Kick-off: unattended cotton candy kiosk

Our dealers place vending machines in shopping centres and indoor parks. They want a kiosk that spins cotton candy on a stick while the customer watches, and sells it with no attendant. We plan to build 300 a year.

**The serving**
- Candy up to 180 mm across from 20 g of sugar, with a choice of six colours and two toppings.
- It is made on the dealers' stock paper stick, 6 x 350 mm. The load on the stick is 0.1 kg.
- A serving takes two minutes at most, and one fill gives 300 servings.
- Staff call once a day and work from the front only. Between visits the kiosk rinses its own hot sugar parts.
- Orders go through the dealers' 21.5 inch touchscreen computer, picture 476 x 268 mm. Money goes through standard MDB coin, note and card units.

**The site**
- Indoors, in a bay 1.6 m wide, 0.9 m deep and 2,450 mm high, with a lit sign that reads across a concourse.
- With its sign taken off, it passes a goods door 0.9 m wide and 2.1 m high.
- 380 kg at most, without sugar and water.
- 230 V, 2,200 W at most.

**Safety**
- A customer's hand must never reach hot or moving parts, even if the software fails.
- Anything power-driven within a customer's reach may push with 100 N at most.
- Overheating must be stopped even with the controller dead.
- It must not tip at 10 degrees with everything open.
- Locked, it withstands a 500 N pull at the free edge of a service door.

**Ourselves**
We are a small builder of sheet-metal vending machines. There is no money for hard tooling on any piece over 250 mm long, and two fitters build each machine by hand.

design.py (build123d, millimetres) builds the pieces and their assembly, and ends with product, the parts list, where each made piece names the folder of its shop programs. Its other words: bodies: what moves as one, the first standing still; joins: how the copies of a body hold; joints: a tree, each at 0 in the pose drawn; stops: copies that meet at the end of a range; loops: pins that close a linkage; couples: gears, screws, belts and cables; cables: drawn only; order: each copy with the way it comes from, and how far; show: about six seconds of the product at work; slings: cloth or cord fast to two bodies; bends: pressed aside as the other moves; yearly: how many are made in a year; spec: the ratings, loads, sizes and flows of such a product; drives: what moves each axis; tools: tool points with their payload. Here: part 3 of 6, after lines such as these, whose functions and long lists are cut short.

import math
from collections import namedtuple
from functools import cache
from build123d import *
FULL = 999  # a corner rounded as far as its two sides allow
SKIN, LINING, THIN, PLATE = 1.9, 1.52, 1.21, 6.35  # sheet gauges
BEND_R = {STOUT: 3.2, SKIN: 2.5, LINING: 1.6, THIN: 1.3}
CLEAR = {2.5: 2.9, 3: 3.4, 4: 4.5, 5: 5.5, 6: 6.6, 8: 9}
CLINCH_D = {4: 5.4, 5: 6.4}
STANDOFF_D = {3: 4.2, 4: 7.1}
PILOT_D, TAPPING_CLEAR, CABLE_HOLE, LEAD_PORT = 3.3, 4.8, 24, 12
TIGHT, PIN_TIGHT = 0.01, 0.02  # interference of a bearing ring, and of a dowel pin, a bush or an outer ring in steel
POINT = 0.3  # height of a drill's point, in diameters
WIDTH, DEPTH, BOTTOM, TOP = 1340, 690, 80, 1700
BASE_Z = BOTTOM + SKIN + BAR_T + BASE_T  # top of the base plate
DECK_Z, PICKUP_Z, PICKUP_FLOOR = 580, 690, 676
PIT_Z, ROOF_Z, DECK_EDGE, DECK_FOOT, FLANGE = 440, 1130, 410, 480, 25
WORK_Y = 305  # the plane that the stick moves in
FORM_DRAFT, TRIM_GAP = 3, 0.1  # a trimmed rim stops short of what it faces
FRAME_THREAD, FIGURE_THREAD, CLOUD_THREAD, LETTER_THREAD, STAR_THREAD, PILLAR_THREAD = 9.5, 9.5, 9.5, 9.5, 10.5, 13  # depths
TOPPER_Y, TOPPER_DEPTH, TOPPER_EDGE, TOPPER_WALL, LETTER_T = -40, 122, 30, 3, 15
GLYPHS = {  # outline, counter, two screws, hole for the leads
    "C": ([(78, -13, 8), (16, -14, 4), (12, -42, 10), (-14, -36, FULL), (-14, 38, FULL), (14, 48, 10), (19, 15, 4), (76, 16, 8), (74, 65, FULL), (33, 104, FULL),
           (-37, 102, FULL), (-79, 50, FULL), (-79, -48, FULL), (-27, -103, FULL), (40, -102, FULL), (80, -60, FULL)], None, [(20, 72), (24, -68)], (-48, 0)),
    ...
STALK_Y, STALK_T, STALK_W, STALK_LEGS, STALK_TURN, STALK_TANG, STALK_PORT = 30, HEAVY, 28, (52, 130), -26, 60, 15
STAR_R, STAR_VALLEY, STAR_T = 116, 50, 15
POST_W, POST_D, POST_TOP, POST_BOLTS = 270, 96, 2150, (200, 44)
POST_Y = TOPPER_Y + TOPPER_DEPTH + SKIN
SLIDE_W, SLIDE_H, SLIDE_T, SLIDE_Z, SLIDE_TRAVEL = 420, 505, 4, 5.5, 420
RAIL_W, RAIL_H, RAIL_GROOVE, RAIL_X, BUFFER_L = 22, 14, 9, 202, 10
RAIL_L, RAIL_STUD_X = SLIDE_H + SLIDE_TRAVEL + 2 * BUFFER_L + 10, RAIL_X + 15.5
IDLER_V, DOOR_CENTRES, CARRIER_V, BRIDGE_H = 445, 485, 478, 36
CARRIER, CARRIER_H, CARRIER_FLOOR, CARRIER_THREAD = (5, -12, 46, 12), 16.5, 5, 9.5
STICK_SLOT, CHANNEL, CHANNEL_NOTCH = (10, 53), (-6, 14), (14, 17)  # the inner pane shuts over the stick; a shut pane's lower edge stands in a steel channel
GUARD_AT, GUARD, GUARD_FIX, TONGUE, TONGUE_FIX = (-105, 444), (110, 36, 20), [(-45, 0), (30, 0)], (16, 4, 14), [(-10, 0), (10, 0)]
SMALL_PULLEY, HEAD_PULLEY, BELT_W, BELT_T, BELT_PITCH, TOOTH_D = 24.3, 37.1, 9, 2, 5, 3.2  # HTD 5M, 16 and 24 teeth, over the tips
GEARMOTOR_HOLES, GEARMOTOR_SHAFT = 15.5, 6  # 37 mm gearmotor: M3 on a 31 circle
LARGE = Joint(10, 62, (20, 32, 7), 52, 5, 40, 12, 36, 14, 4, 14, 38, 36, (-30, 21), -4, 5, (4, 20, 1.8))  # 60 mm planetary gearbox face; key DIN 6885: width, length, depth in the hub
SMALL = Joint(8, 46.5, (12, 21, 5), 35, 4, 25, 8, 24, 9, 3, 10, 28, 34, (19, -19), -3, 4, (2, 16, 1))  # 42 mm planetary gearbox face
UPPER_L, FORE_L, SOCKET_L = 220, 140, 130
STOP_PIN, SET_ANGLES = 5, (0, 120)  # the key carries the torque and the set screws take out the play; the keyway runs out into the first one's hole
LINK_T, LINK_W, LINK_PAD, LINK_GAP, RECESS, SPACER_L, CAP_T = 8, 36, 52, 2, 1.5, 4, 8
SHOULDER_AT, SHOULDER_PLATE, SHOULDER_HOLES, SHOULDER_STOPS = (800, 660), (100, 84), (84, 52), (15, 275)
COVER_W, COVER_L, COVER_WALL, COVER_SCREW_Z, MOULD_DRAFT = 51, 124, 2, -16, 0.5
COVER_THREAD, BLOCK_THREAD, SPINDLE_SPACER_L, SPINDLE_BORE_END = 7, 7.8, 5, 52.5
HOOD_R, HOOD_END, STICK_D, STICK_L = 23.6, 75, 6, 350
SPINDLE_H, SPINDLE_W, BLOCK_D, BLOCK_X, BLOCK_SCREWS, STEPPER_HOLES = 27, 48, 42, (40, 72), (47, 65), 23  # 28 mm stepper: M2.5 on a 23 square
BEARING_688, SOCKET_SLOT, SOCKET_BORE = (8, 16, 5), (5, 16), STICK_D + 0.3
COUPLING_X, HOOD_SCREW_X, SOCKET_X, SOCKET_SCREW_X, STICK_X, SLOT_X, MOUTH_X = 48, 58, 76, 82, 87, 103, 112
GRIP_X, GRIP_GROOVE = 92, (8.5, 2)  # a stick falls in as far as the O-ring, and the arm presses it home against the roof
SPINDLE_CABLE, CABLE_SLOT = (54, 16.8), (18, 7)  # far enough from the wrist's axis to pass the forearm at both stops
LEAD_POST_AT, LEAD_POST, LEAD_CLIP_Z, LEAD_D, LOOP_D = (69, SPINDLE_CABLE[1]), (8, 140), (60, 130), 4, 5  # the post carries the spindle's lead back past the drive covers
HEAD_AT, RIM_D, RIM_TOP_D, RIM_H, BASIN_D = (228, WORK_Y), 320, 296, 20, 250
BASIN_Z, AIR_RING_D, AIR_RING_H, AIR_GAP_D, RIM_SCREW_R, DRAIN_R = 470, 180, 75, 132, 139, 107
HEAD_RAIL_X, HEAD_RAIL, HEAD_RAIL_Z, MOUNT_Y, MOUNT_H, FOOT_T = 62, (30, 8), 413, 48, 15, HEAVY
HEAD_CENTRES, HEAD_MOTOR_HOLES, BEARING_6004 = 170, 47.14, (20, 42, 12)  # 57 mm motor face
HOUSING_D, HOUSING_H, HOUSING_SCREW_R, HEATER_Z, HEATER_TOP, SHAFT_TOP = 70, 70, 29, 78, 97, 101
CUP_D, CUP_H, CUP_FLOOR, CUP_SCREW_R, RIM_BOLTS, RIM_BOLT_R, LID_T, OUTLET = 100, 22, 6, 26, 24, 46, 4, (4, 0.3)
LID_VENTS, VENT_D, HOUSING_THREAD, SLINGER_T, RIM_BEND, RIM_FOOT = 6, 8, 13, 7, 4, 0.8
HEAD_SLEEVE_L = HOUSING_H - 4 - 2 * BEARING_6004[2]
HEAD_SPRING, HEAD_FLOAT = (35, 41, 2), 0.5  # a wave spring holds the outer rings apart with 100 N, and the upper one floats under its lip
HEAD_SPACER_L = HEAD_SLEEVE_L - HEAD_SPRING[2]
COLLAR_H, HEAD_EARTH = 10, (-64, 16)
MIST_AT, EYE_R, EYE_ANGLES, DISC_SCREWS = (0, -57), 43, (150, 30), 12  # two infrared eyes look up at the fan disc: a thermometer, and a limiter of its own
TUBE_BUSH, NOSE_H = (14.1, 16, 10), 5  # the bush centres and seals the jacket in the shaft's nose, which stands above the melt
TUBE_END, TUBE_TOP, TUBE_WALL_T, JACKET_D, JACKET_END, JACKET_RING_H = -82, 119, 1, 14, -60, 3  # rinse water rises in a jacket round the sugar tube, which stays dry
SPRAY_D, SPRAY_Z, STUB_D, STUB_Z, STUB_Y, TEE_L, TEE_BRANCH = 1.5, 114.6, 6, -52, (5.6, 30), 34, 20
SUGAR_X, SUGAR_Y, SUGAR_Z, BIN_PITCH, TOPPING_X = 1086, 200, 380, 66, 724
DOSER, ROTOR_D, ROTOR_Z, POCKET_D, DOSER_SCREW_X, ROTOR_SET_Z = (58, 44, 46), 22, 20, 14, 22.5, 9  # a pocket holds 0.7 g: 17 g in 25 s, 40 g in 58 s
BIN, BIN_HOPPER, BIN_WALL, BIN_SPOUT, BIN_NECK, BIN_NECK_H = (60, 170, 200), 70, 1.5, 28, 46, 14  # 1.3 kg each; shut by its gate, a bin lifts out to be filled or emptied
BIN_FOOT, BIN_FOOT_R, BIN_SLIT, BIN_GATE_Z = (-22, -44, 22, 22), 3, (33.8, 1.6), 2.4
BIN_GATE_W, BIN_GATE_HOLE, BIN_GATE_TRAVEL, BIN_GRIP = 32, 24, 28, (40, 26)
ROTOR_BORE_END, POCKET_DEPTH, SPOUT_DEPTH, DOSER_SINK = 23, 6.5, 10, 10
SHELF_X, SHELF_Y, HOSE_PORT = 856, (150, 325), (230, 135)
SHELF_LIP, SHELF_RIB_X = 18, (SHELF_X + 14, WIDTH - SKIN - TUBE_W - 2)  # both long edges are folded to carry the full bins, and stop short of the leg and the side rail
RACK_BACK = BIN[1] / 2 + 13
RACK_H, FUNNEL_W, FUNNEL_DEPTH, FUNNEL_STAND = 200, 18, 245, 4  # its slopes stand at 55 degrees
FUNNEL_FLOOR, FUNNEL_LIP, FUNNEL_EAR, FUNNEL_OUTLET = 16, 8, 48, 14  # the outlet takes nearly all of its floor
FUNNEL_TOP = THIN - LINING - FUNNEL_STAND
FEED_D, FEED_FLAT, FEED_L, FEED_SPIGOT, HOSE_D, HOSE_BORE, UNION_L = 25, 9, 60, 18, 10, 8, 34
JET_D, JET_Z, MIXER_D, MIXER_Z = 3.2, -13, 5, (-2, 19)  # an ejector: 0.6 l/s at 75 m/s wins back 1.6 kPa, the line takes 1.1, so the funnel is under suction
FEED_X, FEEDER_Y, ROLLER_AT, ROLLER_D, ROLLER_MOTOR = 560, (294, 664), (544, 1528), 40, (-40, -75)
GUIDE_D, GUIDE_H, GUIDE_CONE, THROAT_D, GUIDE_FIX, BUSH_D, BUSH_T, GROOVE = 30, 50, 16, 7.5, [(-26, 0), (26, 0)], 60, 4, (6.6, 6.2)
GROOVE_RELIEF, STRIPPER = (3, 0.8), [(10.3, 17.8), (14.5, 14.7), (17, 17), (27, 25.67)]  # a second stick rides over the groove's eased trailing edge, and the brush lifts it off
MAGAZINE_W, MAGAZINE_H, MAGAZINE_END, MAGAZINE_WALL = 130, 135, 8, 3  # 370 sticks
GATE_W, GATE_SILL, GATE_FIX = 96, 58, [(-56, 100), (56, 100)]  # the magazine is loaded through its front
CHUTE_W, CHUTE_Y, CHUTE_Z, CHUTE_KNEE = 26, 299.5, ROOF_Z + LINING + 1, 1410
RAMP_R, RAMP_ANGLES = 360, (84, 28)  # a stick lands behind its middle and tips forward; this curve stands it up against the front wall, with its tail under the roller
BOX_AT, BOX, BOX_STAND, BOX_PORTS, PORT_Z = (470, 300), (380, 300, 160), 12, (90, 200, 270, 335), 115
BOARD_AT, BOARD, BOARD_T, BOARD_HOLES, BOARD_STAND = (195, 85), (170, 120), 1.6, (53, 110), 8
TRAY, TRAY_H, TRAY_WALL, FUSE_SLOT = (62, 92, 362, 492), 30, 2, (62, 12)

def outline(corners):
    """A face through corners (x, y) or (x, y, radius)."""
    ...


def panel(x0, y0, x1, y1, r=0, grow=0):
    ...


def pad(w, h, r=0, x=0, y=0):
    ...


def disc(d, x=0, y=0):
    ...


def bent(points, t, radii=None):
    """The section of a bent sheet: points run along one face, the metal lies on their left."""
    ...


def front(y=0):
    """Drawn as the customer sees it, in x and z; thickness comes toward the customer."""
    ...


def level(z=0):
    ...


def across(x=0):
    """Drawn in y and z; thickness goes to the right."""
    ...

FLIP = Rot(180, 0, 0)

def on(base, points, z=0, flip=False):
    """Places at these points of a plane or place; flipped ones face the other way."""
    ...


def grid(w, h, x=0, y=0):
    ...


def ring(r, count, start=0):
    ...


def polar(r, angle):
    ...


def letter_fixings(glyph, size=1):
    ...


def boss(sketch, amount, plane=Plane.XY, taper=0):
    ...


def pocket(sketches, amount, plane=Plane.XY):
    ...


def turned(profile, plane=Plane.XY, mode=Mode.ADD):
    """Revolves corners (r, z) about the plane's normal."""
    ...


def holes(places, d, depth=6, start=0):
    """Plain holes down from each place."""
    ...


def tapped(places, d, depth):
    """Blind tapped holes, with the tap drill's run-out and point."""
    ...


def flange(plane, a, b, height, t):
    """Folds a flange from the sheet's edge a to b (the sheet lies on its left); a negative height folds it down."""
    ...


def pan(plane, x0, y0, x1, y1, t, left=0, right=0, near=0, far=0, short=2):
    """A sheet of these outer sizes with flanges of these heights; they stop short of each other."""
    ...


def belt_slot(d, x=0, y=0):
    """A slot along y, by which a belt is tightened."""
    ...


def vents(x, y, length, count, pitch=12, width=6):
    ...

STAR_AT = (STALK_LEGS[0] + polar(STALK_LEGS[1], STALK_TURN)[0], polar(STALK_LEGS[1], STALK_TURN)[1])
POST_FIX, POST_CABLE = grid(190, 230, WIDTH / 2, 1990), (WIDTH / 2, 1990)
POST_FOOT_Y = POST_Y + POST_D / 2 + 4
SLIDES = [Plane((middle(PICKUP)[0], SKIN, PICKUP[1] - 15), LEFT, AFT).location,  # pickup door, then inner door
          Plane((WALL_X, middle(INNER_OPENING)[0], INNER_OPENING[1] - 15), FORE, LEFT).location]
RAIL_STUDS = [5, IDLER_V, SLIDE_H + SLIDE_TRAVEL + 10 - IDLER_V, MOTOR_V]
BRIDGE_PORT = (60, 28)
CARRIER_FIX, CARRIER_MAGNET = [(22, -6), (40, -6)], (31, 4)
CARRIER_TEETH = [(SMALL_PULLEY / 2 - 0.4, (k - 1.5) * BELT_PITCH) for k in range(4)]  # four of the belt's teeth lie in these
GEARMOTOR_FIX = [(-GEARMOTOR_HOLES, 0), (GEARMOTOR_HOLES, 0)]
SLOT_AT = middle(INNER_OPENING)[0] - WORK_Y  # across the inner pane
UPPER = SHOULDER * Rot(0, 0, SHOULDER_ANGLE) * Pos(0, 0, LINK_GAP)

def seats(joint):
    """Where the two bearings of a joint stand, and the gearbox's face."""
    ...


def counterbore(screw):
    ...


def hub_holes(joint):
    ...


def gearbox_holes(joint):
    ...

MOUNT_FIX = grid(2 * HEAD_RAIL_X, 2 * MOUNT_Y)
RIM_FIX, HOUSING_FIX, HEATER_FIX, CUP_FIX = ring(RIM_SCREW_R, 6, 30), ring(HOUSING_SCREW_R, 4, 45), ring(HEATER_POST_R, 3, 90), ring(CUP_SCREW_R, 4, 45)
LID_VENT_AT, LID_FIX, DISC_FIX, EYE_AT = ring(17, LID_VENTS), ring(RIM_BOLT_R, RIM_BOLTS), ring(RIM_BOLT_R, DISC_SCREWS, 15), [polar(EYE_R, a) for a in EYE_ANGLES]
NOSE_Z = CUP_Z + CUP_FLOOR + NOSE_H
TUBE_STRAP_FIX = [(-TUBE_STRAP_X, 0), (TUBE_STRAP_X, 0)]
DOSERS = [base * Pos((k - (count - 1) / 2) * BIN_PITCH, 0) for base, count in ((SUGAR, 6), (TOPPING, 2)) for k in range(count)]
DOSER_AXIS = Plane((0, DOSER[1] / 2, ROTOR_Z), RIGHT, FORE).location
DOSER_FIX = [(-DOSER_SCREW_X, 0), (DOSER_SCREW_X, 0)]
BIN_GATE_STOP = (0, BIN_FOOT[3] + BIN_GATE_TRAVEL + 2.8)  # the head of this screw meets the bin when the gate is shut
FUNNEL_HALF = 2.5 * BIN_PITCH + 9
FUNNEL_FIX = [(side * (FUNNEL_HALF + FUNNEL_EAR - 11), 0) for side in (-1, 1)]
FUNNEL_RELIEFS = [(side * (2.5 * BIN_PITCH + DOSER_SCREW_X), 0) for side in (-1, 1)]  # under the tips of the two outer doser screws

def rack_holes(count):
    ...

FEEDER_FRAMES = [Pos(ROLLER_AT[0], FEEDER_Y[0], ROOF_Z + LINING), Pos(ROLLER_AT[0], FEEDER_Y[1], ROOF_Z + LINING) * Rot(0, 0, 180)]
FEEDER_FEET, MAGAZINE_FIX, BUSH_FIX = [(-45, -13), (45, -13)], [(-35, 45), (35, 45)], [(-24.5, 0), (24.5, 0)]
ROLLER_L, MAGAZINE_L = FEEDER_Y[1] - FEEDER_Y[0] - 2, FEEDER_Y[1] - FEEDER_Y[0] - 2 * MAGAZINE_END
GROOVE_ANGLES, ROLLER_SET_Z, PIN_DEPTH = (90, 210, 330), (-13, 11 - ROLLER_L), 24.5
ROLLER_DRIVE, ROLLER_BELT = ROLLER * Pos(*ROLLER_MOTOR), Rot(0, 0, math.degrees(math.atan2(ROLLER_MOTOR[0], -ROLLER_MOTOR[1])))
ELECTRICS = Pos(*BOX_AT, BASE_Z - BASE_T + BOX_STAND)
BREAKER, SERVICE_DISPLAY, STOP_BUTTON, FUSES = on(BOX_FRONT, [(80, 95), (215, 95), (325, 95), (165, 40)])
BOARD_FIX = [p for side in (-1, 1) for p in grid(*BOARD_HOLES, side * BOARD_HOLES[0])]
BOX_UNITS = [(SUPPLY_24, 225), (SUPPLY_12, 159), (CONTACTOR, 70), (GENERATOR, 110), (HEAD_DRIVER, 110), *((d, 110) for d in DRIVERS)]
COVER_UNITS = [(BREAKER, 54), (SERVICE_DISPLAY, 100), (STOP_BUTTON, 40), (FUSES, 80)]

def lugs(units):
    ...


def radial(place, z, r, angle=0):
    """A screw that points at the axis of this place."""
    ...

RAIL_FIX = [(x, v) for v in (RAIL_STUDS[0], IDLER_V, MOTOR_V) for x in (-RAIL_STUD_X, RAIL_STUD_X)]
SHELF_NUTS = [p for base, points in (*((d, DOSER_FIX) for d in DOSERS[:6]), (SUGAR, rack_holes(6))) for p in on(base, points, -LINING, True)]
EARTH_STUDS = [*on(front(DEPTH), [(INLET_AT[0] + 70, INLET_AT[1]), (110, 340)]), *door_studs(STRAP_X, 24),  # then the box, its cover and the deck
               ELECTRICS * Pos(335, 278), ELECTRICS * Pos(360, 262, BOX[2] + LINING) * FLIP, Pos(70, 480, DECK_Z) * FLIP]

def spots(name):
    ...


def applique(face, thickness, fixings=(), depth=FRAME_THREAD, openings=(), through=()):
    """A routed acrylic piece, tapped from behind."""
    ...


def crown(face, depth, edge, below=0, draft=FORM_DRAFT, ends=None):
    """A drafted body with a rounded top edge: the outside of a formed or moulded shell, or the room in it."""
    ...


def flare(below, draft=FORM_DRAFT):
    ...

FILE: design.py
def letter_face(glyph, size=1):
    corners, counter, *_ = GLYPHS[glyph]
    return Face(outline([(x * size, z * size, r) for x, z, r in corners]).outer_wire(), [outline(counter).outer_wire()] if counter else [])


@cache
def make_letter(glyph, size=1):
    return applique(letter_face(glyph, size), LETTER_T, letter_fixings(glyph, size), LETTER_THREAD)


def make_star():
    corners = [(*polar(STAR_VALLEY if k % 2 else STAR_R, 36 * k), 8) for k in range(10)]
    return applique(outline(corners), STAR_T, [(0, 0)], STAR_THREAD)


def make_stalk():
    half, knee = STALK_W / 2, STALK_W / 2 * math.tan(math.radians(STALK_TURN / 2))
    tip = [(STAR_AT[0] + x, STAR_AT[1] + y, 12) for x, y in (polar(half * math.sqrt(2), STALK_TURN + a) for a in (-45, 45))]
    with BuildPart() as stalk:
        boss(outline([(-STALK_TANG - 10, -6, 3), (10, -6, 1), (10, -half, 1), (STALK_LEGS[0] + knee, -half, 40), *tip, (STALK_LEGS[0] - knee, half, 68), (10, half, 1), (10, 6, 1),
                      (-STALK_TANG - 10, 6, 3)]), STALK_T)
        eye = polar(48, STALK_TURN)
        pocket([disc(CLEAR[5], -STALK_TANG), disc(CLEAR[4] + 0.5, *STAR_AT), disc(7, STALK_LEGS[0] + eye[0], eye[1])], STALK_T)
    return stalk.part


def make_post():
    with BuildPart() as post:
        pan(front(POST_Y + SKIN), (WIDTH - POST_W) / 2, TOP + PLATE, (WIDTH + POST_W) / 2, POST_TOP, SKIN, left=-POST_D, right=-POST_D)
        holes(spots("Post screw"), CLEAR[5] + 1)
        pocket(disc(CABLE_HOLE, *POST_CABLE), SKIN, front(POST_Y + SKIN))
    return post.part


def make_post_foot():
    with BuildPart() as foot:
        boss(panel((WIDTH - POST_W) / 2, POST_Y, (WIDTH + POST_W) / 2, POST_Y + POST_D + 4, 2), PLATE, level(TOP))
        holes(spots("Post bolt"), CLEAR[8], PLATE)
        pocket(disc(CABLE_HOLE, WIDTH / 2, POST_FOOT_Y), PLATE, level(TOP))
    return foot.part


# Sliding doors: x across, y along the travel, z away from the wall

def rail_section():
    x0, x1, x2, z0, z1 = RAIL_X, RAIL_X + RAIL_GROOVE, RAIL_X + RAIL_W, SLIDE_Z - 0.4, SLIDE_Z + SLIDE_T + 0.4
    return [(x0, 0), (x2, 0), (x2, RAIL_H), (x0, RAIL_H), (x0, z1), (x1, z1), (x1, z0), (x0, z0)]


def make_guide_rail():
    with BuildPart() as rail:
        boss(outline(rail_section()), RAIL_L, front(RAIL_L - BUFFER_L))
        pocket([disc(CLEAR[4] + 0.5, RAIL_STUD_X, v) for v in RAIL_STUDS], RAIL_H)
    return rail.part


def sliding_pane(*slot):
    half = SLIDE_W / 2
    with BuildPart() as pane:
        boss(outline([(-half, 0, 2), *slot, (half, 0, 2), (half, SLIDE_H, 2), (-half, SLIDE_H, 2)]), SLIDE_T)
        pocket([disc(CLEAR[4], x, CARRIER_V + y) for x, y in (*CARRIER_FIX, *((GUARD_AT[0] + x, y) for x, y in TONGUE_FIX))], SLIDE_T)
    return pane.part


def make_sliding_pane():
    return sliding_pane()


def make_inner_pane():
    """It comes down over the stick: the candy is in the pickup bay, and the hand stays in the chamber."""
    (left, right), top = (SLOT_AT + side * STICK_SLOT[0] / 2 for side in (-1, 1)), STICK_SLOT[1]
    return sliding_pane((left, 0, 4), (left, top, FULL), (right, top, FULL), (right, 0, 4))


def make_pane_channel():
    """It spans the rails behind a shut pane's lower edge, and takes a push on it; the notch lets the arm's upper link by."""
    (fold, lip), half = CHANNEL, RAIL_X + RAIL_W
    link = (SLIDES[1].inverse() * UPPER * Pos(0, 0, LINK_T / 2)).position.X
    with BuildPart() as channel:
        boss(panel(-half, fold, half, lip, 2), SKIN, level(RAIL_H))
        flange(level(RAIL_H), (2 - RAIL_X, fold), (RAIL_X - 2, fold), 0.5 - RAIL_H - SKIN, SKIN)
        pocket([pad(CHANNEL_NOTCH[0], 2 * CHANNEL_NOTCH[1], 3, link, lip), *(disc(CLEAR[4] + 0.5, *p) for p in RAIL_FIX[:2])], SKIN, level(RAIL_H))
    return channel.part


def make_drive_bridge():
    a, b = RAIL_X - 2, RAIL_X + RAIL_W + 1
    with BuildPart() as bridge:
        boss(bent([(-b, RAIL_H), (-a, RAIL_H), (-a, BRIDGE_H), (a, BRIDGE_H), (a, RAIL_H), (b, RAIL_H)], SKIN), 65, front(45))
        pocket([belt_slot(CLEAR[4] + 0.5, x) for x in (-RAIL_STUD_X, RAIL_STUD_X)], RAIL_H + SKIN)
        pocket([disc(12.2), *(disc(CLEAR[3], *p) for p in GEARMOTOR_FIX), *(disc(LEAD_PORT, side * BRIDGE_PORT[0], BRIDGE_PORT[1]) for side in (-1, 1)),
                *(disc(CLEAR[4], GUARD_AT[0] + x, GUARD_AT[1] - IDLER_V + y) for x, y in GUARD_FIX)], BRIDGE_H + SKIN)
    return bridge.part


def make_belt_carrier():
    run = SMALL_PULLEY / 2
    with BuildPart() as carrier:
        boss(panel(*CARRIER, 2), CARRIER_H)
        pocket(panel(run, CARRIER[1], run + BELT_T, CARRIER[3]), CARRIER_H, level(CARRIER_FLOOR))
        pocket([disc(TOOTH_D, *p) for p in CARRIER_TEETH], CARRIER_H, level(CARRIER_FLOOR))
        tapped(on(Plane.XY, CARRIER_FIX, flip=True), 4, CARRIER_THREAD)
        holes([Pos(*CARRIER_MAGNET, CARRIER_H)], 4.1, 2)
    return carrier.part


# Arm. A joint's origin lies on its axis, in the front face of the link that carries it; z points to the customer.

def housing_profile(joint):
    face, lip, rear, seat = RECESS - joint.link, -joint.link, seats(joint)[2], (joint.bearing[1] - TIGHT) / 2
    r, mouth, pilot = joint.housing / 2 - 0.02, seat - 1.2, joint.pilot / 2 + 0.02
    return [(mouth, face), (r - 0.5, face), (r, face - 0.5), (r, rear + 0.5), (r - 0.5, rear), (pilot + 0.4, rear), (pilot, rear + 0.4), (pilot, rear + 2.3),
            (seat + 0.4, rear + 2.3), (seat, rear + 2.7), (seat, lip), (mouth, lip)]


def joint_housing(joint, cover):
    with BuildPart() as housing:
        turned(housing_profile(joint))
        holes(on(Plane.XY, gearbox_holes(joint)), CLEAR[joint.screw], 40)
        if cover:
            tapped([radial(Location(), COVER_SCREW_Z, joint.housing / 2, a) for a in (90, 270)], 3, COVER_THREAD)
    return housing.part


def make_shoulder_housing():
    return joint_housing(LARGE, False)


def make_joint_housing():
    return joint_housing(SMALL, True)


def blind_bore(d, end):
    """The corners of a reamed bore that ends at this height, in the point of its drill."""
    r = d / 2 - (0.1 if d < 13 else 0.25)
    return [(0, end + 0.6 + 2 * r * POINT), (r, end + 0.6), (r, end), (d / 2, end)]


def shaft_profile(joint):
    r, head, spigot, rear, collar = (joint.bearing[0] + TIGHT) / 2, joint.head / 2, joint.spigot / 2 - 0.02, seats(joint)[1], joint.bearing[0] / 2 + 1.2
    return [*blind_bore(joint.shaft, 0), (joint.shaft / 2, rear + 0.3), (joint.shaft / 2 + 0.3, rear), (r - 0.4, rear), (r, rear + 0.4), (r, -joint.link), (collar, -joint.link),
            (collar, 2 - joint.link), (head - 0.3, 2 - joint.link), (head, 2.3 - joint.link), (head, LINK_GAP - 0.3), (head - 0.3, LINK_GAP), (spigot, LINK_GAP),
            (spigot, LINK_GAP + 5.5), (spigot - 0.5, LINK_GAP + 6), (0, LINK_GAP + 6)]


def joint_shaft(joint):
    with BuildPart() as shaft:
        turned(shaft_profile(joint))
        holes(on(level(LINK_GAP), hub_holes(joint)), joint.hub_screw, joint.link)
        holes([radial(Location(), joint.set_z, joint.head / 2, a) for a in SET_ANGLES], joint.set_screw, joint.head / 2)
        pocket(panel(0, -joint.key[0] / 2, joint.shaft / 2 + joint.key[2], joint.key[0] / 2), seats(joint)[1] - joint.set_z, level(joint.set_z))
    return shaft.part


def make_shoulder_shaft():
    return joint_shaft(LARGE)


def make_joint_shaft():
    return joint_shaft(SMALL)


def ring_profile(inner, outer, length):
    return [(inner, 0), (outer - 0.2, 0), (outer, 0.2), (outer, length - 0.2), (outer - 0.2, length), (inner, length)]


def spacer_profile(bearing, length):
    return ring_profile(bearing[1] / 2 - (1.4 if bearing[1] < 40 else 2.5), bearing[1] / 2 - 0.1, length)


def sleeve_profile(bearing, length):
    """Between the inner rings: it takes the press's force past the balls when the shaft goes in."""
    return ring_profile(bearing[0] / 2 + 0.1, bearing[0] / 2 + round(0.14 * (bearing[1] - bearing[0]), 1), length)


def revolved(profile):
    with BuildPart() as piece:
        turned(profile)
    return piece.part


def make_shoulder_spacer():
    return revolved(spacer_profile(LARGE.bearing, SPACER_L))


def make_joint_spacer():
    return revolved(spacer_profile(SMALL.bearing, SPACER_L))


def make_shoulder_sleeve():
    return revolved(sleeve_profile(LARGE.bearing, SPACER_L))


def make_joint_sleeve():
    return revolved(sleeve_profile(SMALL.bearing, SPACER_L))


def cap_profile(joint):
    r = joint.cap / 2
    return [(0, 0), (r, 0), (r, CAP_T - 1.5), (r - 1.5, CAP_T), (0, CAP_T)]


def hub_cap(joint):
    with BuildPart() as cap:
        turned(cap_profile(joint))
        holes(on(level(CAP_T), hub_holes(joint)), CLEAR[joint.hub_screw], CAP_T)
        holes(on(level(CAP_T), hub_holes(joint)), counterbore(joint.hub_screw), joint.hub_screw)
    return cap.part


def make_shoulder_cap():
    return hub_cap(LARGE)


def make_elbow_cap():
    return hub_cap(SMALL)


def carry(joint, place, stops):
    """What a link has for the drive that it carries."""
    holes([place], joint.head + 0.8, joint.link)
    holes([place], joint.housing + 0.02, RECESS, joint.link - RECESS)
    holes(on(place, gearbox_holes(joint)), CLEAR[joint.screw], joint.link)
    holes(on(place, gearbox_holes(joint)), counterbore(joint.screw), joint.screw + 0.3)
    holes(on(place, [polar(joint.stop_r, a) for a in stops]), STOP_PIN - PIN_TIGHT, joint.link)
    holes(on(place, [joint.sensor]), 4.1, joint.link)


def hub(joint):
    """What a link has for the shaft that turns it."""
    pocket([disc(joint.spigot), *(disc(CLEAR[joint.hub_screw], *p) for p in hub_holes(joint))], LINK_T)
    pocket(disc(4.1, math.hypot(*joint.sensor)), 2)


def link_outline(length, width):
    a, b, x = width / 2, LINK_PAD / 2, length - LINK_PAD / 2
    return outline([(-a, -a, a), (x - 22, -a, 30), (x, -b, 20), (length + b, -b, 10), (length + b, b, 10), (x, b, 20), (x - 22, a, 30), (-a, a, a)])


def make_shoulder_plate():
    with BuildPart() as plate:
        boss(pad(*SHOULDER_PLATE, 6), -LARGE.link)
        carry(LARGE, Location(), SHOULDER_STOPS)
        holes(on(Plane.XY, grid(*SHOULDER_HOLES)), CLEAR[5], LARGE.link)
        holes(on(Plane.XY, grid(*SHOULDER_HOLES)), 9, 5.3)
    return plate.part


def make_upper_link():
    with BuildPart() as link:
        boss(link_outline(UPPER_L, LINK_W + 4), LINK_T)
        hub(LARGE)
        carry(SMALL, Pos(UPPER_L, 0, LINK_T), [180])
    return link.part


def make_forearm():
    with BuildPart() as link:
        boss(link_outline(FORE_L, LINK_W), LINK_T)
        hub(SMALL)
        carry(SMALL, Pos(FORE_L, 0, LINK_T), [180])
    return link.part


def spindle_outline(half, end):
    return outline([(-half, -half, half), (end, -half), (end, half), (-half, half, half)])


def make_spindle_plate():
    with BuildPart() as plate:
        boss(spindle_outline(SPINDLE_W / 2, HOOD_END), LINK_T)
        hub(SMALL)
        pocket([pad(*CABLE_SLOT, FULL, *SPINDLE_CABLE), disc(CLEAR[3], *LEAD_POST_AT), *(disc(CLEAR[3], x) for x in BLOCK_SCREWS)], LINK_T)
        pocket([disc(6, x) for x in BLOCK_SCREWS], 3)
        pocket(disc(6, *LEAD_POST_AT), -3, level(LINK_T))
    return plate.part


def make_lead_post():
    with BuildPart() as post:
        boss(disc(LEAD_POST[0]), -LEAD_POST[1])
        tapped([Location()], 3, FRAME_THREAD)
    return post.part


def block_profile():
    r, (rear, face), seat = BLOCK_D / 2, BLOCK_X, (BEARING_688[1] - TIGHT) / 2
    return [(6.8, face), (r - 0.5, face), (r, face - 0.5), (r, rear + 0.5), (r - 0.5, rear), (11.42, rear), (11.02, rear + 0.4), (11.02, rear + 2.5), (8.5, rear + 2.5),
            (8.5, face - 19), (seat, face - 18), (seat, face - 3), (6.8, face - 3)]


def make_spindle_block():
    with BuildPart() as block:
        turned(block_profile())
        pocket(pad(BLOCK_D, 2 * BLOCK_X[1], 0, 0, BLOCK_X[1]), 5, across(SPINDLE_H - LINK_T))
        holes(on(level(BLOCK_X[1]), grid(STEPPER_HOLES, STEPPER_HOLES)), CLEAR[2.5], 40)
        holes(on(level(BLOCK_X[1]), grid(STEPPER_HOLES, STEPPER_HOLES)), 5, 5)
        holes([radial(Location(), COUPLING_X, BLOCK_D / 2, 90)], CLEAR[4], BLOCK_D / 2)
        tapped([radial(Location(), x, SPINDLE_H - LINK_T) for x in BLOCK_SCREWS], 3, BLOCK_THREAD)
        tapped([radial(Location(), HOOD_SCREW_X, BLOCK_D / 2, 180)], 3, COVER_THREAD)
    return block.part


def spindle_shaft_profile():
    rear, seat, r = BLOCK_X[0] + 3, BLOCK_X[1] - 18, (BEARING_688[0] + 0.008) / 2
    return [*blind_bore(5, SPINDLE_BORE_END), (2.5, rear + 0.3), (2.8, rear), (5.7, rear), (6, rear + 0.3), (6, seat - 1), (5, seat - 1), (5, seat), (r, seat), (r, STICK_X - 0.4),
            (3.6, STICK_X), (0, STICK_X)]


def make_spindle_shaft():
    with BuildPart() as shaft:
        turned(spindle_shaft_profile())
        holes([radial(Location(), COUPLING_X, 6, 90)], 3, 6)
    return shaft.part


def make_spindle_spacer():
    return revolved(spacer_profile(BEARING_688, SPINDLE_SPACER_L))


def make_spindle_sleeve():
    return revolved(sleeve_profile(BEARING_688, SPINDLE_SPACER_L))


def socket_profile():
    bore, groove, (near, far) = SOCKET_BORE / 2, GRIP_GROOVE[0] / 2, (GRIP_X + side * GRIP_GROOVE[1] / 2 for side in (-1, 1))
    return [(4.32, SOCKET_X), (7.5, SOCKET_X), (8, SOCKET_X + 0.5), (8, MOUTH_X), (10, MOUTH_X), (11, MOUTH_X + 1), (11, SOCKET_L - 0.4), (10.6, SOCKET_L), (9.5, SOCKET_L),
            (bore, MOUTH_X + 8), (bore, far), (groove, far), (groove, near), (bore, near), (bore, STICK_X + 0.5), (4.02, STICK_X + 0.5), (4.02, SOCKET_X + 0.3)]


def make_socket():
    with BuildPart() as socket:
        turned(socket_profile())
        pocket(pad(*SOCKET_SLOT, FULL, 0, SLOT_X), -9, across())
        holes([radial(Location(), SOCKET_SCREW_X, 9, 90)], 3, 9)
    return socket.part


def drive_cover_body(wall, below=0):
    """Mouth at z = 0, closed end upward."""
    size = COVER_W - 2 * wall + 2 * flare(below, MOULD_DRAFT)
    return crown(pad(size, size, 9 - wall + flare(below, MOULD_DRAFT)), COVER_L - wall, 5 - wall, below, MOULD_DRAFT)


def nipple_bore():
    with BuildPart() as bore:
        boss(disc(7.5), 8 + COVER_WALL, level(COVER_L - COVER_WALL), 1)
    return bore.part


def moulded_drive_cover():
    with BuildPart() as cover:
        add(drive_cover_body(0))
        boss(disc(12), 8, level(COVER_L), 5)
        add([drive_cover_body(COVER_WALL, 1), nipple_bore()], mode=Mode.SUBTRACT)
    return cover.part


def cover_holes():
    return [radial(Location(), -COVER_SCREW_Z - LINK_T, COVER_W / 2, a) for a in (90, 270)]


def make_drive_cover():
    with BuildPart() as cover:
        add(moulded_drive_cover())
        holes(cover_holes(), CLEAR[3] + 0.2)
    return cover.part


def spindle_cover_body(wall, below=0):
    grow = flare(below, MOULD_DRAFT) - wall
    with BuildPart() as body:
        add(crown(spindle_outline(HOOD_R + grow, HOOD_END + grow), SPINDLE_H - LINK_T + BLOCK_D / 2 + COVER_WALL + 0.2 - wall, 22 - wall, below, MOULD_DRAFT,
                  lambda edge: edge.center().X < HOOD_END - 5))
        fillet(body.faces().sort_by(Axis.X)[-1].edges().filter_by(lambda edge: edge.center().Z > 1), 2.6 - wall)
    return body.part


def shaft_slot():
    axis = SPINDLE_H - LINK_T
    with BuildPart() as slot:
        boss(outline([(-6.5, -1), (6.5, -1), (5, axis + 5, FULL), (-5, axis + 5, FULL)]), 8, across(HOOD_END - 5))
    return slot.part


def make_spindle_cover():
    with BuildPart() as cover:
        add(spindle_cover_body(0))
        add([spindle_cover_body(COVER_WALL, 1), shaft_slot()], mode=Mode.SUBTRACT)
        holes([Pos(HOOD_SCREW_X, 0, 45)], CLEAR[3] + 0.2, 10)
    return cover.part


# Basin and spinning head: the origin lies on the head's axis, in the top of its foot plate but for the rim

def rim_section():
    return bent([(RIM_D / 2, RIM_FOOT), (RIM_TOP_D / 2, RIM_H), (BASIN_D / 2 - THIN, RIM_H)], LINING, [RIM_BEND])


def make_basin_rim():
    with BuildPart() as rim:
        revolve(Plane.XZ * rim_section(), Axis.Z)
        holes(on(level(RIM_H), RIM_FIX), CLEAR[4] + 0.5)
    return rim.part


def hoop(d, height):
    with BuildPart() as shell:
        boss(disc(d), height)
        pocket(disc(d - 2 * THIN), height)
    return shell.part


def make_basin_wall():
    return hoop(BASIN_D, DECK_Z + RIM_H - LINING - BASIN_Z)


def make_air_ring():
    return hoop(AIR_RING_D, AIR_RING_H)


def make_basin_collar():
    return hoop(AIR_GAP_D + 2 * THIN, COLLAR_H)


def make_basin_floor():
    """Its slot drains both sides of the air ring."""
    with BuildPart() as floor:
        boss(disc(BASIN_D), -THIN)
        pocket([disc(AIR_GAP_D), pad(12, 30, FULL, 0, 9 - DRAIN_R)], -THIN)
    return floor.part


def make_head_foot():
    with BuildPart() as foot:
        boss(outline([(-76, -68, 8), (76, -68, 8), (76, 66, 8), (36, 110, 20), (36, HEAD_CENTRES + 36, 8), (-36, HEAD_CENTRES + 36, 8), (-36, 110, 20), (-76, 66, 8)]), -FOOT_T)
        pocket([disc(38), belt_slot(38.4, 0, HEAD_CENTRES), *(disc(CLEAR[6] + 0.4, *p) for p in MOUNT_FIX), *(disc(CLEAR[5], *p) for p in HOUSING_FIX),
                *(belt_slot(CLEAR[4], *p) for p in grid(HEAD_MOTOR_HOLES, HEAD_MOTOR_HOLES, 0, HEAD_CENTRES)), *(disc(4, *p) for p in (*TUBE_STRAP_FIX, HEAD_EARTH)),
                disc(6, *MIST_AT), *(disc(8, *p) for p in EYE_AT), *(disc(CLEAR[5], *p) for p in HEATER_FIX)], -FOOT_T)
    return foot.part


def head_housing_profile():
    """Of steel, which grows with the heat as the bearings do; their outer rings stand still under the belt's pull, and slide in its bore (G6)."""
    r, seat, lip = HOUSING_D / 2, (BEARING_6004[1] + PIN_TIGHT) / 2, HOUSING_H - 4 + HEAD_FLOAT
    return [(seat + 0.5, 0), (r - 0.5, 0), (r, 0.5), (r, HOUSING_H - 0.5), (r - 0.5, HOUSING_H), (seat - 2.5, HOUSING_H), (seat - 2.5, lip), (seat, lip), (seat, 0.5)]


def make_head_housing():
    with BuildPart() as housing:
        turned(head_housing_profile())
        tapped(on(Plane.XY, HOUSING_FIX, flip=True), 5, HOUSING_THREAD)
    return housing.part


def make_head_spacer():
    return revolved(spacer_profile(BEARING_6004, HEAD_SPACER_L))


def make_head_sleeve():
    return revolved(sleeve_profile(BEARING_6004, HEAD_SLEEVE_L))


def head_shaft_profile():
    """Its flange is the slinger that keeps sugar from the bearings; its spigot centres the cup. The pulley end slips through the bearings."""
    r, slip, low, under = (BEARING_6004[0] + TIGHT) / 2, BEARING_6004[0] / 2 - 0.01, -28, SHAFT_TOP - SLINGER_T
    seat, floor = TUBE_BUSH[1] / 2, NOSE_Z - TUBE_BUSH[2]
    return [(seat - 0.25, low), (slip - 0.5, low), (slip, low + 0.5), (slip, -0.5), (r, 0), (r, HOUSING_H - 4), (13, HOUSING_H - 4), (13, under), (32.5, under), (33, under + 0.5),
            (33, SHAFT_TOP - 0.5), (32.5, SHAFT_TOP), (9.98, SHAFT_TOP), (9.98, NOSE_Z - 0.5), (9.5, NOSE_Z), (seat, NOSE_Z), (seat, floor), (seat - 0.25, floor)]


def make_head_shaft():
    with BuildPart() as shaft:
        turned(head_shaft_profile())
        holes(on(level(SHAFT_TOP), CUP_FIX), 4, SLINGER_T)
    return shaft.part


def make_fan_disc():
    """Magnetic steel: the heating plate induces its heat in this disc, which is screwed to the cup all round the heated ring. Black, for the thermometer."""
    with BuildPart() as fan:
        boss(disc(CUP_D), THIN)
        for angle in (0, 120, 240):
            plane = Plane(Rot(0, 0, angle))
            boss(outline([(44, -3), (62, -3), (62, 14, 3), (44, 14)]), THIN, plane)
            # the head turns counter-clockwise from above: the raised edge trails, and blows the floss upward
            boss(bent([(-4 - polar(11, 25)[0], polar(11, 25)[1]), (-4, 0), (-2, 0)], THIN), 10.5, Plane(plane.location * across(51.5).location))
        pocket([disc(20.4), *(disc(CLEAR[4], *p) for p in CUP_FIX), *(disc(CLEAR[3], *p) for p in DISC_FIX)], THIN)
    return fan.part


def cup_profile():
    r = CUP_D / 2
    return [(10.4, 0), (r - 0.5, 0), (r, 0.5), (r, CUP_H), (r - 8, CUP_H), (r - 8, CUP_FLOOR), (10, CUP_FLOOR), (10, 0.4)]


def make_sugar_cup():
    with BuildPart() as cup:
        turned(cup_profile())
        holes(on(level(CUP_FLOOR), CUP_FIX), CLEAR[4], CUP_FLOOR)
        tapped(on(level(CUP_H), LID_FIX) + on(Plane.XY, DISC_FIX, flip=True), 3, COVER_THREAD)
        pocket([Rot(0, 0, 360 * (k + 0.5) / RIM_BOLTS) * pad(14, OUTLET[0], 0, RIM_BOLT_R) for k in range(RIM_BOLTS)], -OUTLET[1], level(CUP_H))
    return cup.part


def lid_profile():
    return [(0, 0), (CUP_D / 2, 0), (CUP_D / 2, LID_T - 0.4), (CUP_D / 2 - 0.4, LID_T), (0, LID_T)]


def make_head_lid():
    """The air that brings the sugar leaves by the vents near its middle; the grains are flung past them."""
    with BuildPart() as lid:
        turned(lid_profile())
        pocket([disc(4), *(disc(CLEAR[3], *p) for p in LID_FIX), *(disc(VENT_D, *p) for p in LID_VENT_AT)], LID_T)
    return lid.part


def make_tube_strap():
    with BuildPart() as strap:
        boss(bent([(46, -FOOT_T), (24, -FOOT_T), (24, -42), (-24, -42), (-24, -FOOT_T), (-46, -FOOT_T)], LINING), 22, front(11))
        pocket([disc(JACKET_D + 0.2), *(disc(CLEAR[4], *p) for p in TUBE_STRAP_FIX)], -50)
    return strap.part


def pipe(d, start, end):
    with BuildPart() as tube:
        boss(disc(d), end - start, level(start))
        pocket(disc(d - 2 * TUBE_WALL_T), end - start, level(start))
    return tube.part

def make_sugar_tube():
    return pipe(HOSE_D, TUBE_END, TUBE_TOP)


def jacket_holes():
    """The stub's, and two that spray over the cup's floor."""
    return [radial(Location(), STUB_Z, JACKET_D / 2, 90)], [radial(Location(), SPRAY_Z, JACKET_D / 2, a) for a in (0, 180)]


def make_rinse_jacket():
    with BuildPart() as jacket:
        add(pipe(JACKET_D, JACKET_END, TUBE_TOP))
        for places, d in zip(jacket_holes(), (STUB_D, SPRAY_D)):
            holes(places, d, 3)
    return jacket.part


def jacket_ring_profile():
    return ring_profile(HOSE_D / 2 + 0.02, JACKET_D / 2 - TUBE_WALL_T - 0.02, JACKET_RING_H)


def make_jacket_ring():
    return revolved(jacket_ring_profile())


def make_rinse_stub():
    return pipe(STUB_D, *STUB_Y)


# Sugar and topping feed

def make_sugar_shelf():
    """Its front edge is folded up, so that the funnel comes out under it, and stays low enough for the dosers to lift out over it."""
    plane, (left, right) = level(SUGAR_Z - LINING), SHELF_RIB_X
    with BuildPart() as shelf:
        boss(bent([(WIDTH - SKIN - LINING, SUGAR_Z + FLANGE), (WIDTH - SKIN - LINING, SUGAR_Z), (SHELF_X, SUGAR_Z), (SHELF_X, BASE_Z), (SHELF_X + FLANGE, BASE_Z)], LINING),
             SHELF_Y[1] - SHELF_Y[0], front(SHELF_Y[1]))
        flange(plane, (left, SHELF_Y[0]), (right, SHELF_Y[0]), SHELF_LIP, LINING)
        flange(plane, (right, SHELF_Y[1]), (left, SHELF_Y[1]), -FLANGE, LINING)
        holes(DOSERS[:6], POCKET_D + 2)
        holes(SHELF_NUTS, CLINCH_D[4], 2)
        holes(spots("Funnel screw"), TAPPING_CLEAR)
        pocket(disc(CABLE_HOLE, *HOSE_PORT), 3, across(SHELF_X))
    return shelf.part


def funnel_line():
    a, top, low = FUNNEL_HALF, FUNNEL_TOP, FUNNEL_TOP - FUNNEL_DEPTH + THIN
    half = [(a + FUNNEL_EAR, top), (a, top), (a, top - FUNNEL_LIP), (FUNNEL_FLOOR / 2, low)]
    return [*half, *((-x, z) for x, z in half[::-1])]


def make_sugar_funnel():
    with BuildPart() as funnel:
        boss(bent(funnel_line(), THIN), FUNNEL_W, front(FUNNEL_W / 2))
        pocket([disc(FUNNEL_OUTLET), *(disc(STANDOFF_D[4], *p) for p in FUNNEL_FIX), *(disc(CLEAR[6], *p) for p in FUNNEL_RELIEFS)], FUNNEL_TOP - FUNNEL_DEPTH)
    return funnel.part


def make_funnel_cheek():
    with BuildPart() as cheek:
        boss(outline([(x + math.copysign(THIN, x), z - THIN * (z < FUNNEL_TOP)) for x, z in funnel_line()[1:-1]]), THIN)
    return cheek.part


def feed_profile():
    """The air enters at -z, jets across the sugar way into the mixer, and slows again in the cone."""
    end, r, bore, jet, mixer = FEED_L / 2, HOSE_D / 2, HOSE_BORE / 2, JET_D / 2, MIXER_D / 2
    half = [(bore, end), (r - 0.4, end), (r, end - 0.4), (r, end - FEED_SPIGOT), (FEED_D / 2 - 0.5, end - FEED_SPIGOT), (FEED_D / 2, end - FEED_SPIGOT - 0.5)]
    inside = [(bore, JET_Z), (jet, JET_Z + 2 * POINT * (bore - jet)), (jet, MIXER_Z[0] - 2 * POINT * (mixer - jet)), *((mixer, z) for z in MIXER_Z)]
    return [*half, *((x, -z) for x, z in half[::-1]), *inside]


def make_feed_tube():
    with BuildPart() as tube:
        turned(feed_profile())
        pocket(pad(FEED_D, FEED_L), FEED_D, across(FEED_FLAT))
        turned([(0, -MIXER_D / 2), (HOSE_BORE / 2, -MIXER_D / 2), (HOSE_BORE / 2, FEED_FLAT - (FUNNEL_OUTLET - HOSE_BORE) / 2), (FUNNEL_OUTLET / 2, FEED_FLAT), (0, FEED_FLAT)],
               across(), Mode.SUBTRACT)
    return tube.part


def spout_seat():
    return pad(BIN_SPOUT + 0.8, BIN_SPOUT + 0.8, 10.4)


def make_doser_body():
    with BuildPart() as body:
        boss(pad(*DOSER[:2], 3), DOSER[2])
        pocket(spout_seat(), -SPOUT_DEPTH, level(DOSER[2]))
        pocket([disc(POCKET_D), *(disc(TAPPING_CLEAR, *p) for p in DOSER_FIX)], DOSER[2])
        holes(on(level(DOSER[2]), DOSER_FIX), 9, DOSER_SINK)
        pocket([disc(ROTOR_D), *(disc(CLEAR[3], *p) for p in GEARMOTOR_FIX)], DOSER[1], Plane(DOSER_AXIS))
        holes(on(DOSER_AXIS, GEARMOTOR_FIX, DOSER[1]), 6, 3.5)
    return body.part


def rotor_profile():
    r = ROTOR_D / 2 - 0.15
    return [*blind_bore(GEARMOTOR_SHAFT, ROTOR_BORE_END), (3, 4.8), (3.3, 4.5), (r - 0.5, 4.5), (r, 5), (r, DOSER[1] - 1), (r - 0.5, DOSER[1] - 0.5), (0, DOSER[1] - 0.5)]


def make_doser_rotor():
    with BuildPart() as rotor:
        turned(rotor_profile())
        holes([radial(Location(), DOSER[1] / 2, ROTOR_D / 2, a) for a in (90, 270)], POCKET_D, POCKET_DEPTH)
        holes([radial(Location(), ROTOR_SET_Z, ROTOR_D / 2, 90)], 4, ROTOR_D / 2)
    return rotor.part


def bin_body(wall, past=0):
    spout, (w, d, h) = pad(BIN_SPOUT - 2 * wall, BIN_SPOUT - 2 * wall, 10 - wall), BIN
    thin = 0.85 * wall  # the foot is blown thinner
    box, foot = pad(w - 2 * wall, d - 2 * wall, 16 - wall), panel(*BIN_FOOT, 5 - thin, -thin)
    with BuildPart() as body:
        loft([level(z) * s for z, s in ((wall, foot), (8 + wall / 2, foot), (BIN_HOPPER + wall / 2, box), (h - wall, box))], ruled=True)
        fillet(body.faces().sort_by(Axis.Z)[-1].edges(), 6 - wall)
        fillet(body.faces().sort_by(Axis.Z)[0].edges(), BIN_FOOT_R - thin)
        boss(spout, -SPOUT_DEPTH - wall - past, level(wall))
        fillet(body.faces().filter_by(Plane.XY).sort_by(Axis.Z)[1].inner_wires()[0].edges(), 3 if wall else 0.4)
        boss(disc(BIN_NECK - 2 * wall), BIN_NECK_H + wall + past, level(h - wall))
        fillet(body.edges().filter_by(GeomType.CIRCLE).filter_by(lambda e: abs(e.radius - BIN_NECK / 2 + wall) < 0.01).sort_by(Axis.Z)[0], 0.8 + wall)
    return body.part


def make_bin():
    with BuildPart() as sugar_bin:
        add(bin_body(0))
        add(bin_body(BIN_WALL, 1), mode=Mode.SUBTRACT)
        split(bisect_by=level(TRIM_GAP - SPOUT_DEPTH))
        split(bisect_by=level(BIN[2] + BIN_NECK_H - TRIM_GAP), keep=Keep.BOTTOM)
        pocket(pad(*BIN_SLIT, FULL, 0, BIN_GATE_Z), BIN_FOOT[3] - BIN_FOOT[1], front(BIN_FOOT[3]))
    return sugar_bin.part


def make_bin_gate():
    """Pushed in to its shoulders, its hole lies over the spout; pulled out to its screw, it shuts the bin."""
    half, grip, shoulder, tail = BIN_GATE_W / 2, BIN_GRIP[0] / 2, BIN_FOOT[1], BIN_GATE_STOP[1] + 6
    side = [(half, tail, 5), (half, shoulder), (grip, shoulder), (grip, shoulder - BIN_GRIP[1], 12)]
    with BuildPart() as gate:
        boss(outline([*side, *((-x, *rest) for x, *rest in side[::-1])]), LINING)
        pocket([disc(BIN_GATE_HOLE), pad(26, 14, FULL, 0, shoulder - BIN_GRIP[1] / 2 - 1), disc(2.3, *BIN_GATE_STOP)], LINING)
    return gate.part


def bin_rack(count):
    back, half = RACK_BACK, count * BIN_PITCH / 2 + 3
    with BuildPart() as rack:
        boss(bent([(20, RACK_H), (back, RACK_H), (back, 0), (back + 24, 0)], LINING), 2 * half, across(-half))
        for k in range(count):
            x = (k - (count - 1) / 2) * BIN_PITCH
            pocket(pad(BIN[0] + 1.4, BIN[1] + 1.4, 16, x), 3, level(RACK_H))
            pocket(disc(LEAD_PORT, x, ROTOR_Z), 3, front(back + 2))
        pocket([disc(TAPPING_CLEAR, *p) for p in rack_holes(count)], LINING)
    return rack.part


def make_sugar_rack():
    return bin_rack(6)


def make_topping_rack():
    return bin_rack(2)


# Stick feed

def gate_way():
    return panel(-GATE_W / 2, GATE_SILL, GATE_W / 2, MAGAZINE_H + 10, 3)


def make_feeder_frame():
    axis = ROLLER_AT[1] - ROOF_Z - LINING
    with BuildPart() as frame:
        pan(front(0), -MAGAZINE_W / 2, 0, MAGAZINE_W / 2, axis + MAGAZINE_H - 10, SKIN, near=20)
        pocket([disc(12.2), *(disc(PILOT_D, *p) for p in BUSH_FIX), *(disc(CLEAR[3] + 0.4, *p) for p in MAGAZINE_FIX), gate_way(), *(disc(4, *p) for p in GATE_FIX),
                *(Pos(ROLLER_MOTOR[0] + x, ROLLER_MOTOR[1]) * ROLLER_BELT * belt_slot(CLEAR[3] if x else 12.2) for x in (-GEARMOTOR_HOLES, 0, GEARMOTOR_HOLES))], SKIN, Plane(front(0).location * Pos(0, axis)))
        pocket([disc(TAPPING_CLEAR, *p) for p in FEEDER_FEET], SKIN)
        holes([FEEDER_FRAMES[0].inverse() * p for p in spots("Chute screw")], TAPPING_CLEAR)
    return frame.part


def bush_profile():
    r, face = BUSH_D / 2, SKIN + BUSH_T
    return [(3.08, -0.4), (5.6, -0.4), (6, 0), (6, SKIN), (r, SKIN), (r, face - 0.5), (r - 0.5, face), (3.08, face)]


def make_roller_bush():
    with BuildPart() as bush:
        turned(bush_profile())
        holes(on(level(SKIN + BUSH_T), BUSH_FIX), TAPPING_CLEAR, BUSH_T)
    return bush.part


def make_stick_roller():
    width, depth = GROOVE
    with BuildPart() as roller:
        boss(disc(ROLLER_D), -ROLLER_L, level(-1))
        pocket([Rot(0, 0, a) * pad(2 * depth, width, 0, ROLLER_D / 2) for a in GROOVE_ANGLES], -ROLLER_L, level(-1))
        pocket([Rot(0, 0, a) * pad(2 * GROOVE_RELIEF[1], width, 0, ROLLER_D / 2, GROOVE_RELIEF[0]) for a in GROOVE_ANGLES], -ROLLER_L, level(-1))
        for end in (Location(), Pos(0, 0, -ROLLER_L - 2) * FLIP):
            turned([(0, PIN_DEPTH + 5.8 * POINT), (2.9, PIN_DEPTH), (3 - PIN_TIGHT / 2, PIN_DEPTH), (3 - PIN_TIGHT / 2, 0), (0, 0)], Plane(end * FLIP), Mode.SUBTRACT)
        holes([radial(Location(), z, ROLLER_D / 2, 270) for z in ROLLER_SET_Z], 4, ROLLER_D / 2)
    return roller.part


def magazine_end(*openings):
    half = MAGAZINE_W / 2
    face = outline([(-half, 52, 3), (-19, 12), (19, 12), (half, 52, 3), (half, MAGAZINE_H, 3), (-half, MAGAZINE_H, 3)]).cut(disc(ROLLER_D + 2)).faces()[0]
    return applique(face, MAGAZINE_END, openings=[*openings, *(disc(3, *p) for p in MAGAZINE_FIX)])


def make_magazine_end():
    return magazine_end()


def make_magazine_front():
    return magazine_end(gate_way())


def make_magazine_gate():
    """Its sunk middle lies flush with the inside of the magazine's front."""
    a, b = GATE_W / 2 - 1, MAGAZINE_W / 2 - 1
    with BuildPart() as gate:
        boss(bent([(-b, SKIN), (-a, SKIN), (-a, -MAGAZINE_END), (a, -MAGAZINE_END), (a, SKIN), (b, SKIN)], THIN), MAGAZINE_H - GATE_SILL - 3, front(MAGAZINE_H))
        pocket([disc(CLEAR[5], *p) for p in GATE_FIX], SKIN + THIN)
    return gate.part


def make_magazine_wall():
    x = MAGAZINE_W / 2 - MAGAZINE_WALL
    with BuildPart() as wall:
        boss(bent([(x, MAGAZINE_H), (x, 56), (17, 17)], MAGAZINE_WALL, [12]), MAGAZINE_L, level(-MAGAZINE_L / 2))
    return wall.part


def chute_side(x, face, top, width):
    """One side of the chute, with a flange whose outer face lies at this y."""
    fold, far = face + BEND_R[THIN] + THIN, FEEDER_Y[1] - 6
    boss(outline([(fold, CHUTE_Z), (WORK_Y + 14, CHUTE_Z), (far, CHUTE_KNEE, 20), (far, top, 5), (fold, top)]), THIN, across(x))
    flange(across(x), (fold, top), (fold, CHUTE_Z), width, THIN)


def make_chute():
    with BuildPart() as chute:
        chute_side(FEED_X - CHUTE_W / 2, CHUTE_Y, ROLLER_AT[1] - ROLLER_D / 2 - 3, CHUTE_W - THIN)
    return chute.part


def make_chute_cheek():
    """It rises past the roller, so that a stick can leave its groove only downward."""
    with BuildPart() as cheek:
        chute_side(FEED_X + CHUTE_W / 2 - THIN, FEEDER_Y[0], ROLLER_AT[1] + 12, 22)
        holes(spots("Chute screw"), PILOT_D)
    return cheek.part


def make_chute_ramp():
    leg, foot = RAMP_R * math.tan(math.radians(RAMP_ANGLES[0] - RAMP_ANGLES[1]) / 2) + 8, Vector(WORK_Y + 6, CHUTE_Z + 0.5)
    knee = foot + Vector(polar(leg, RAMP_ANGLES[0]))
    corners = [(p.X, p.Y) for p in (knee + Vector(polar(leg, RAMP_ANGLES[1])), knee, foot)]
    with BuildPart() as ramp:
        boss(bent(corners, THIN, [RAMP_R - THIN]), CHUTE_W - 2 * THIN, across(FEED_X - CHUTE_W / 2 + THIN))
    return ramp.part


def guide_profile():
    return [(THROAT_D / 2, -GUIDE_H), (8, -GUIDE_H), (GUIDE_D / 2 + 3, -8), (GUIDE_D / 2 + 3, -3), (32, -3), (32, 0), (GUIDE_D / 2, 0), (THROAT_D / 2, -GUIDE_CONE)]


def make_stick_guide():
    with BuildPart() as guide:
        turned(guide_profile())
        holes(on(Plane.XY, GUIDE_FIX), TAPPING_CLEAR, 3)
    return guide.part


# Electrical box

def make_electrical_box():
    w, d, h = BOX
    here = lambda places: [ELECTRICS.inverse() * p for p in places]
    with BuildPart() as box:
        pan(Plane.XY, 0, 0, w, d, LINING, left=h, right=h, near=26, far=h, short=0.5)
        pocket([disc(2 * CABLE_HOLE, x, PORT_Z) for x in BOX_PORTS], 3, front(d))
        pocket(vents(d / 2, 70, 200, 6), w, across())
        holes(here(lugs(BOX_UNITS)), PILOT_D)
        holes(here(spots("Box cover screw")), PILOT_D)
        holes(here(spots("Box screw")), CLEAR[4] + 0.5)
        holes(here(spots("Board standoff")), STANDOFF_D[3], 4, -2)
        holes(here(EARTH_STUDS[6:7]), 4, 4, -2)
    return box.part


def make_box_cover():
    w, d, h = BOX
    here = lambda places: [ELECTRICS.inverse() * p for p in places]
    with BuildPart() as cover:
        boss(bent([(0, 4), (0, h), (d, h)], LINING), w, across())
        holes(here(lugs(COVER_UNITS)), PILOT_D)
        holes(here(spots("Box cover screw")), TAPPING_CLEAR)
        holes(here([BREAKER, SERVICE_DISPLAY, STOP_BUTTON]), CABLE_HOLE)
        pocket(pad(*FUSE_SLOT, FULL), -LINING, Plane(here([FUSES])[0]))
        holes(here(EARTH_STUDS[7:8]), 4, 4, -2)
    return cover.part


def make_controller_board():
    with BuildPart() as board:
        boss(pad(*BOARD), BOARD_T)
        pocket([disc(3.2, *p) for p in BOARD_FIX], BOARD_T)
    return board.part


# Bought parts, to their catalogue sizes; threads and the insides of units are left undrawn

HEX_AF = {3: 5.5, 4: 7, 6: 10}


def hexagon(af):
    return outline(ring(af / math.sqrt(3), 6))
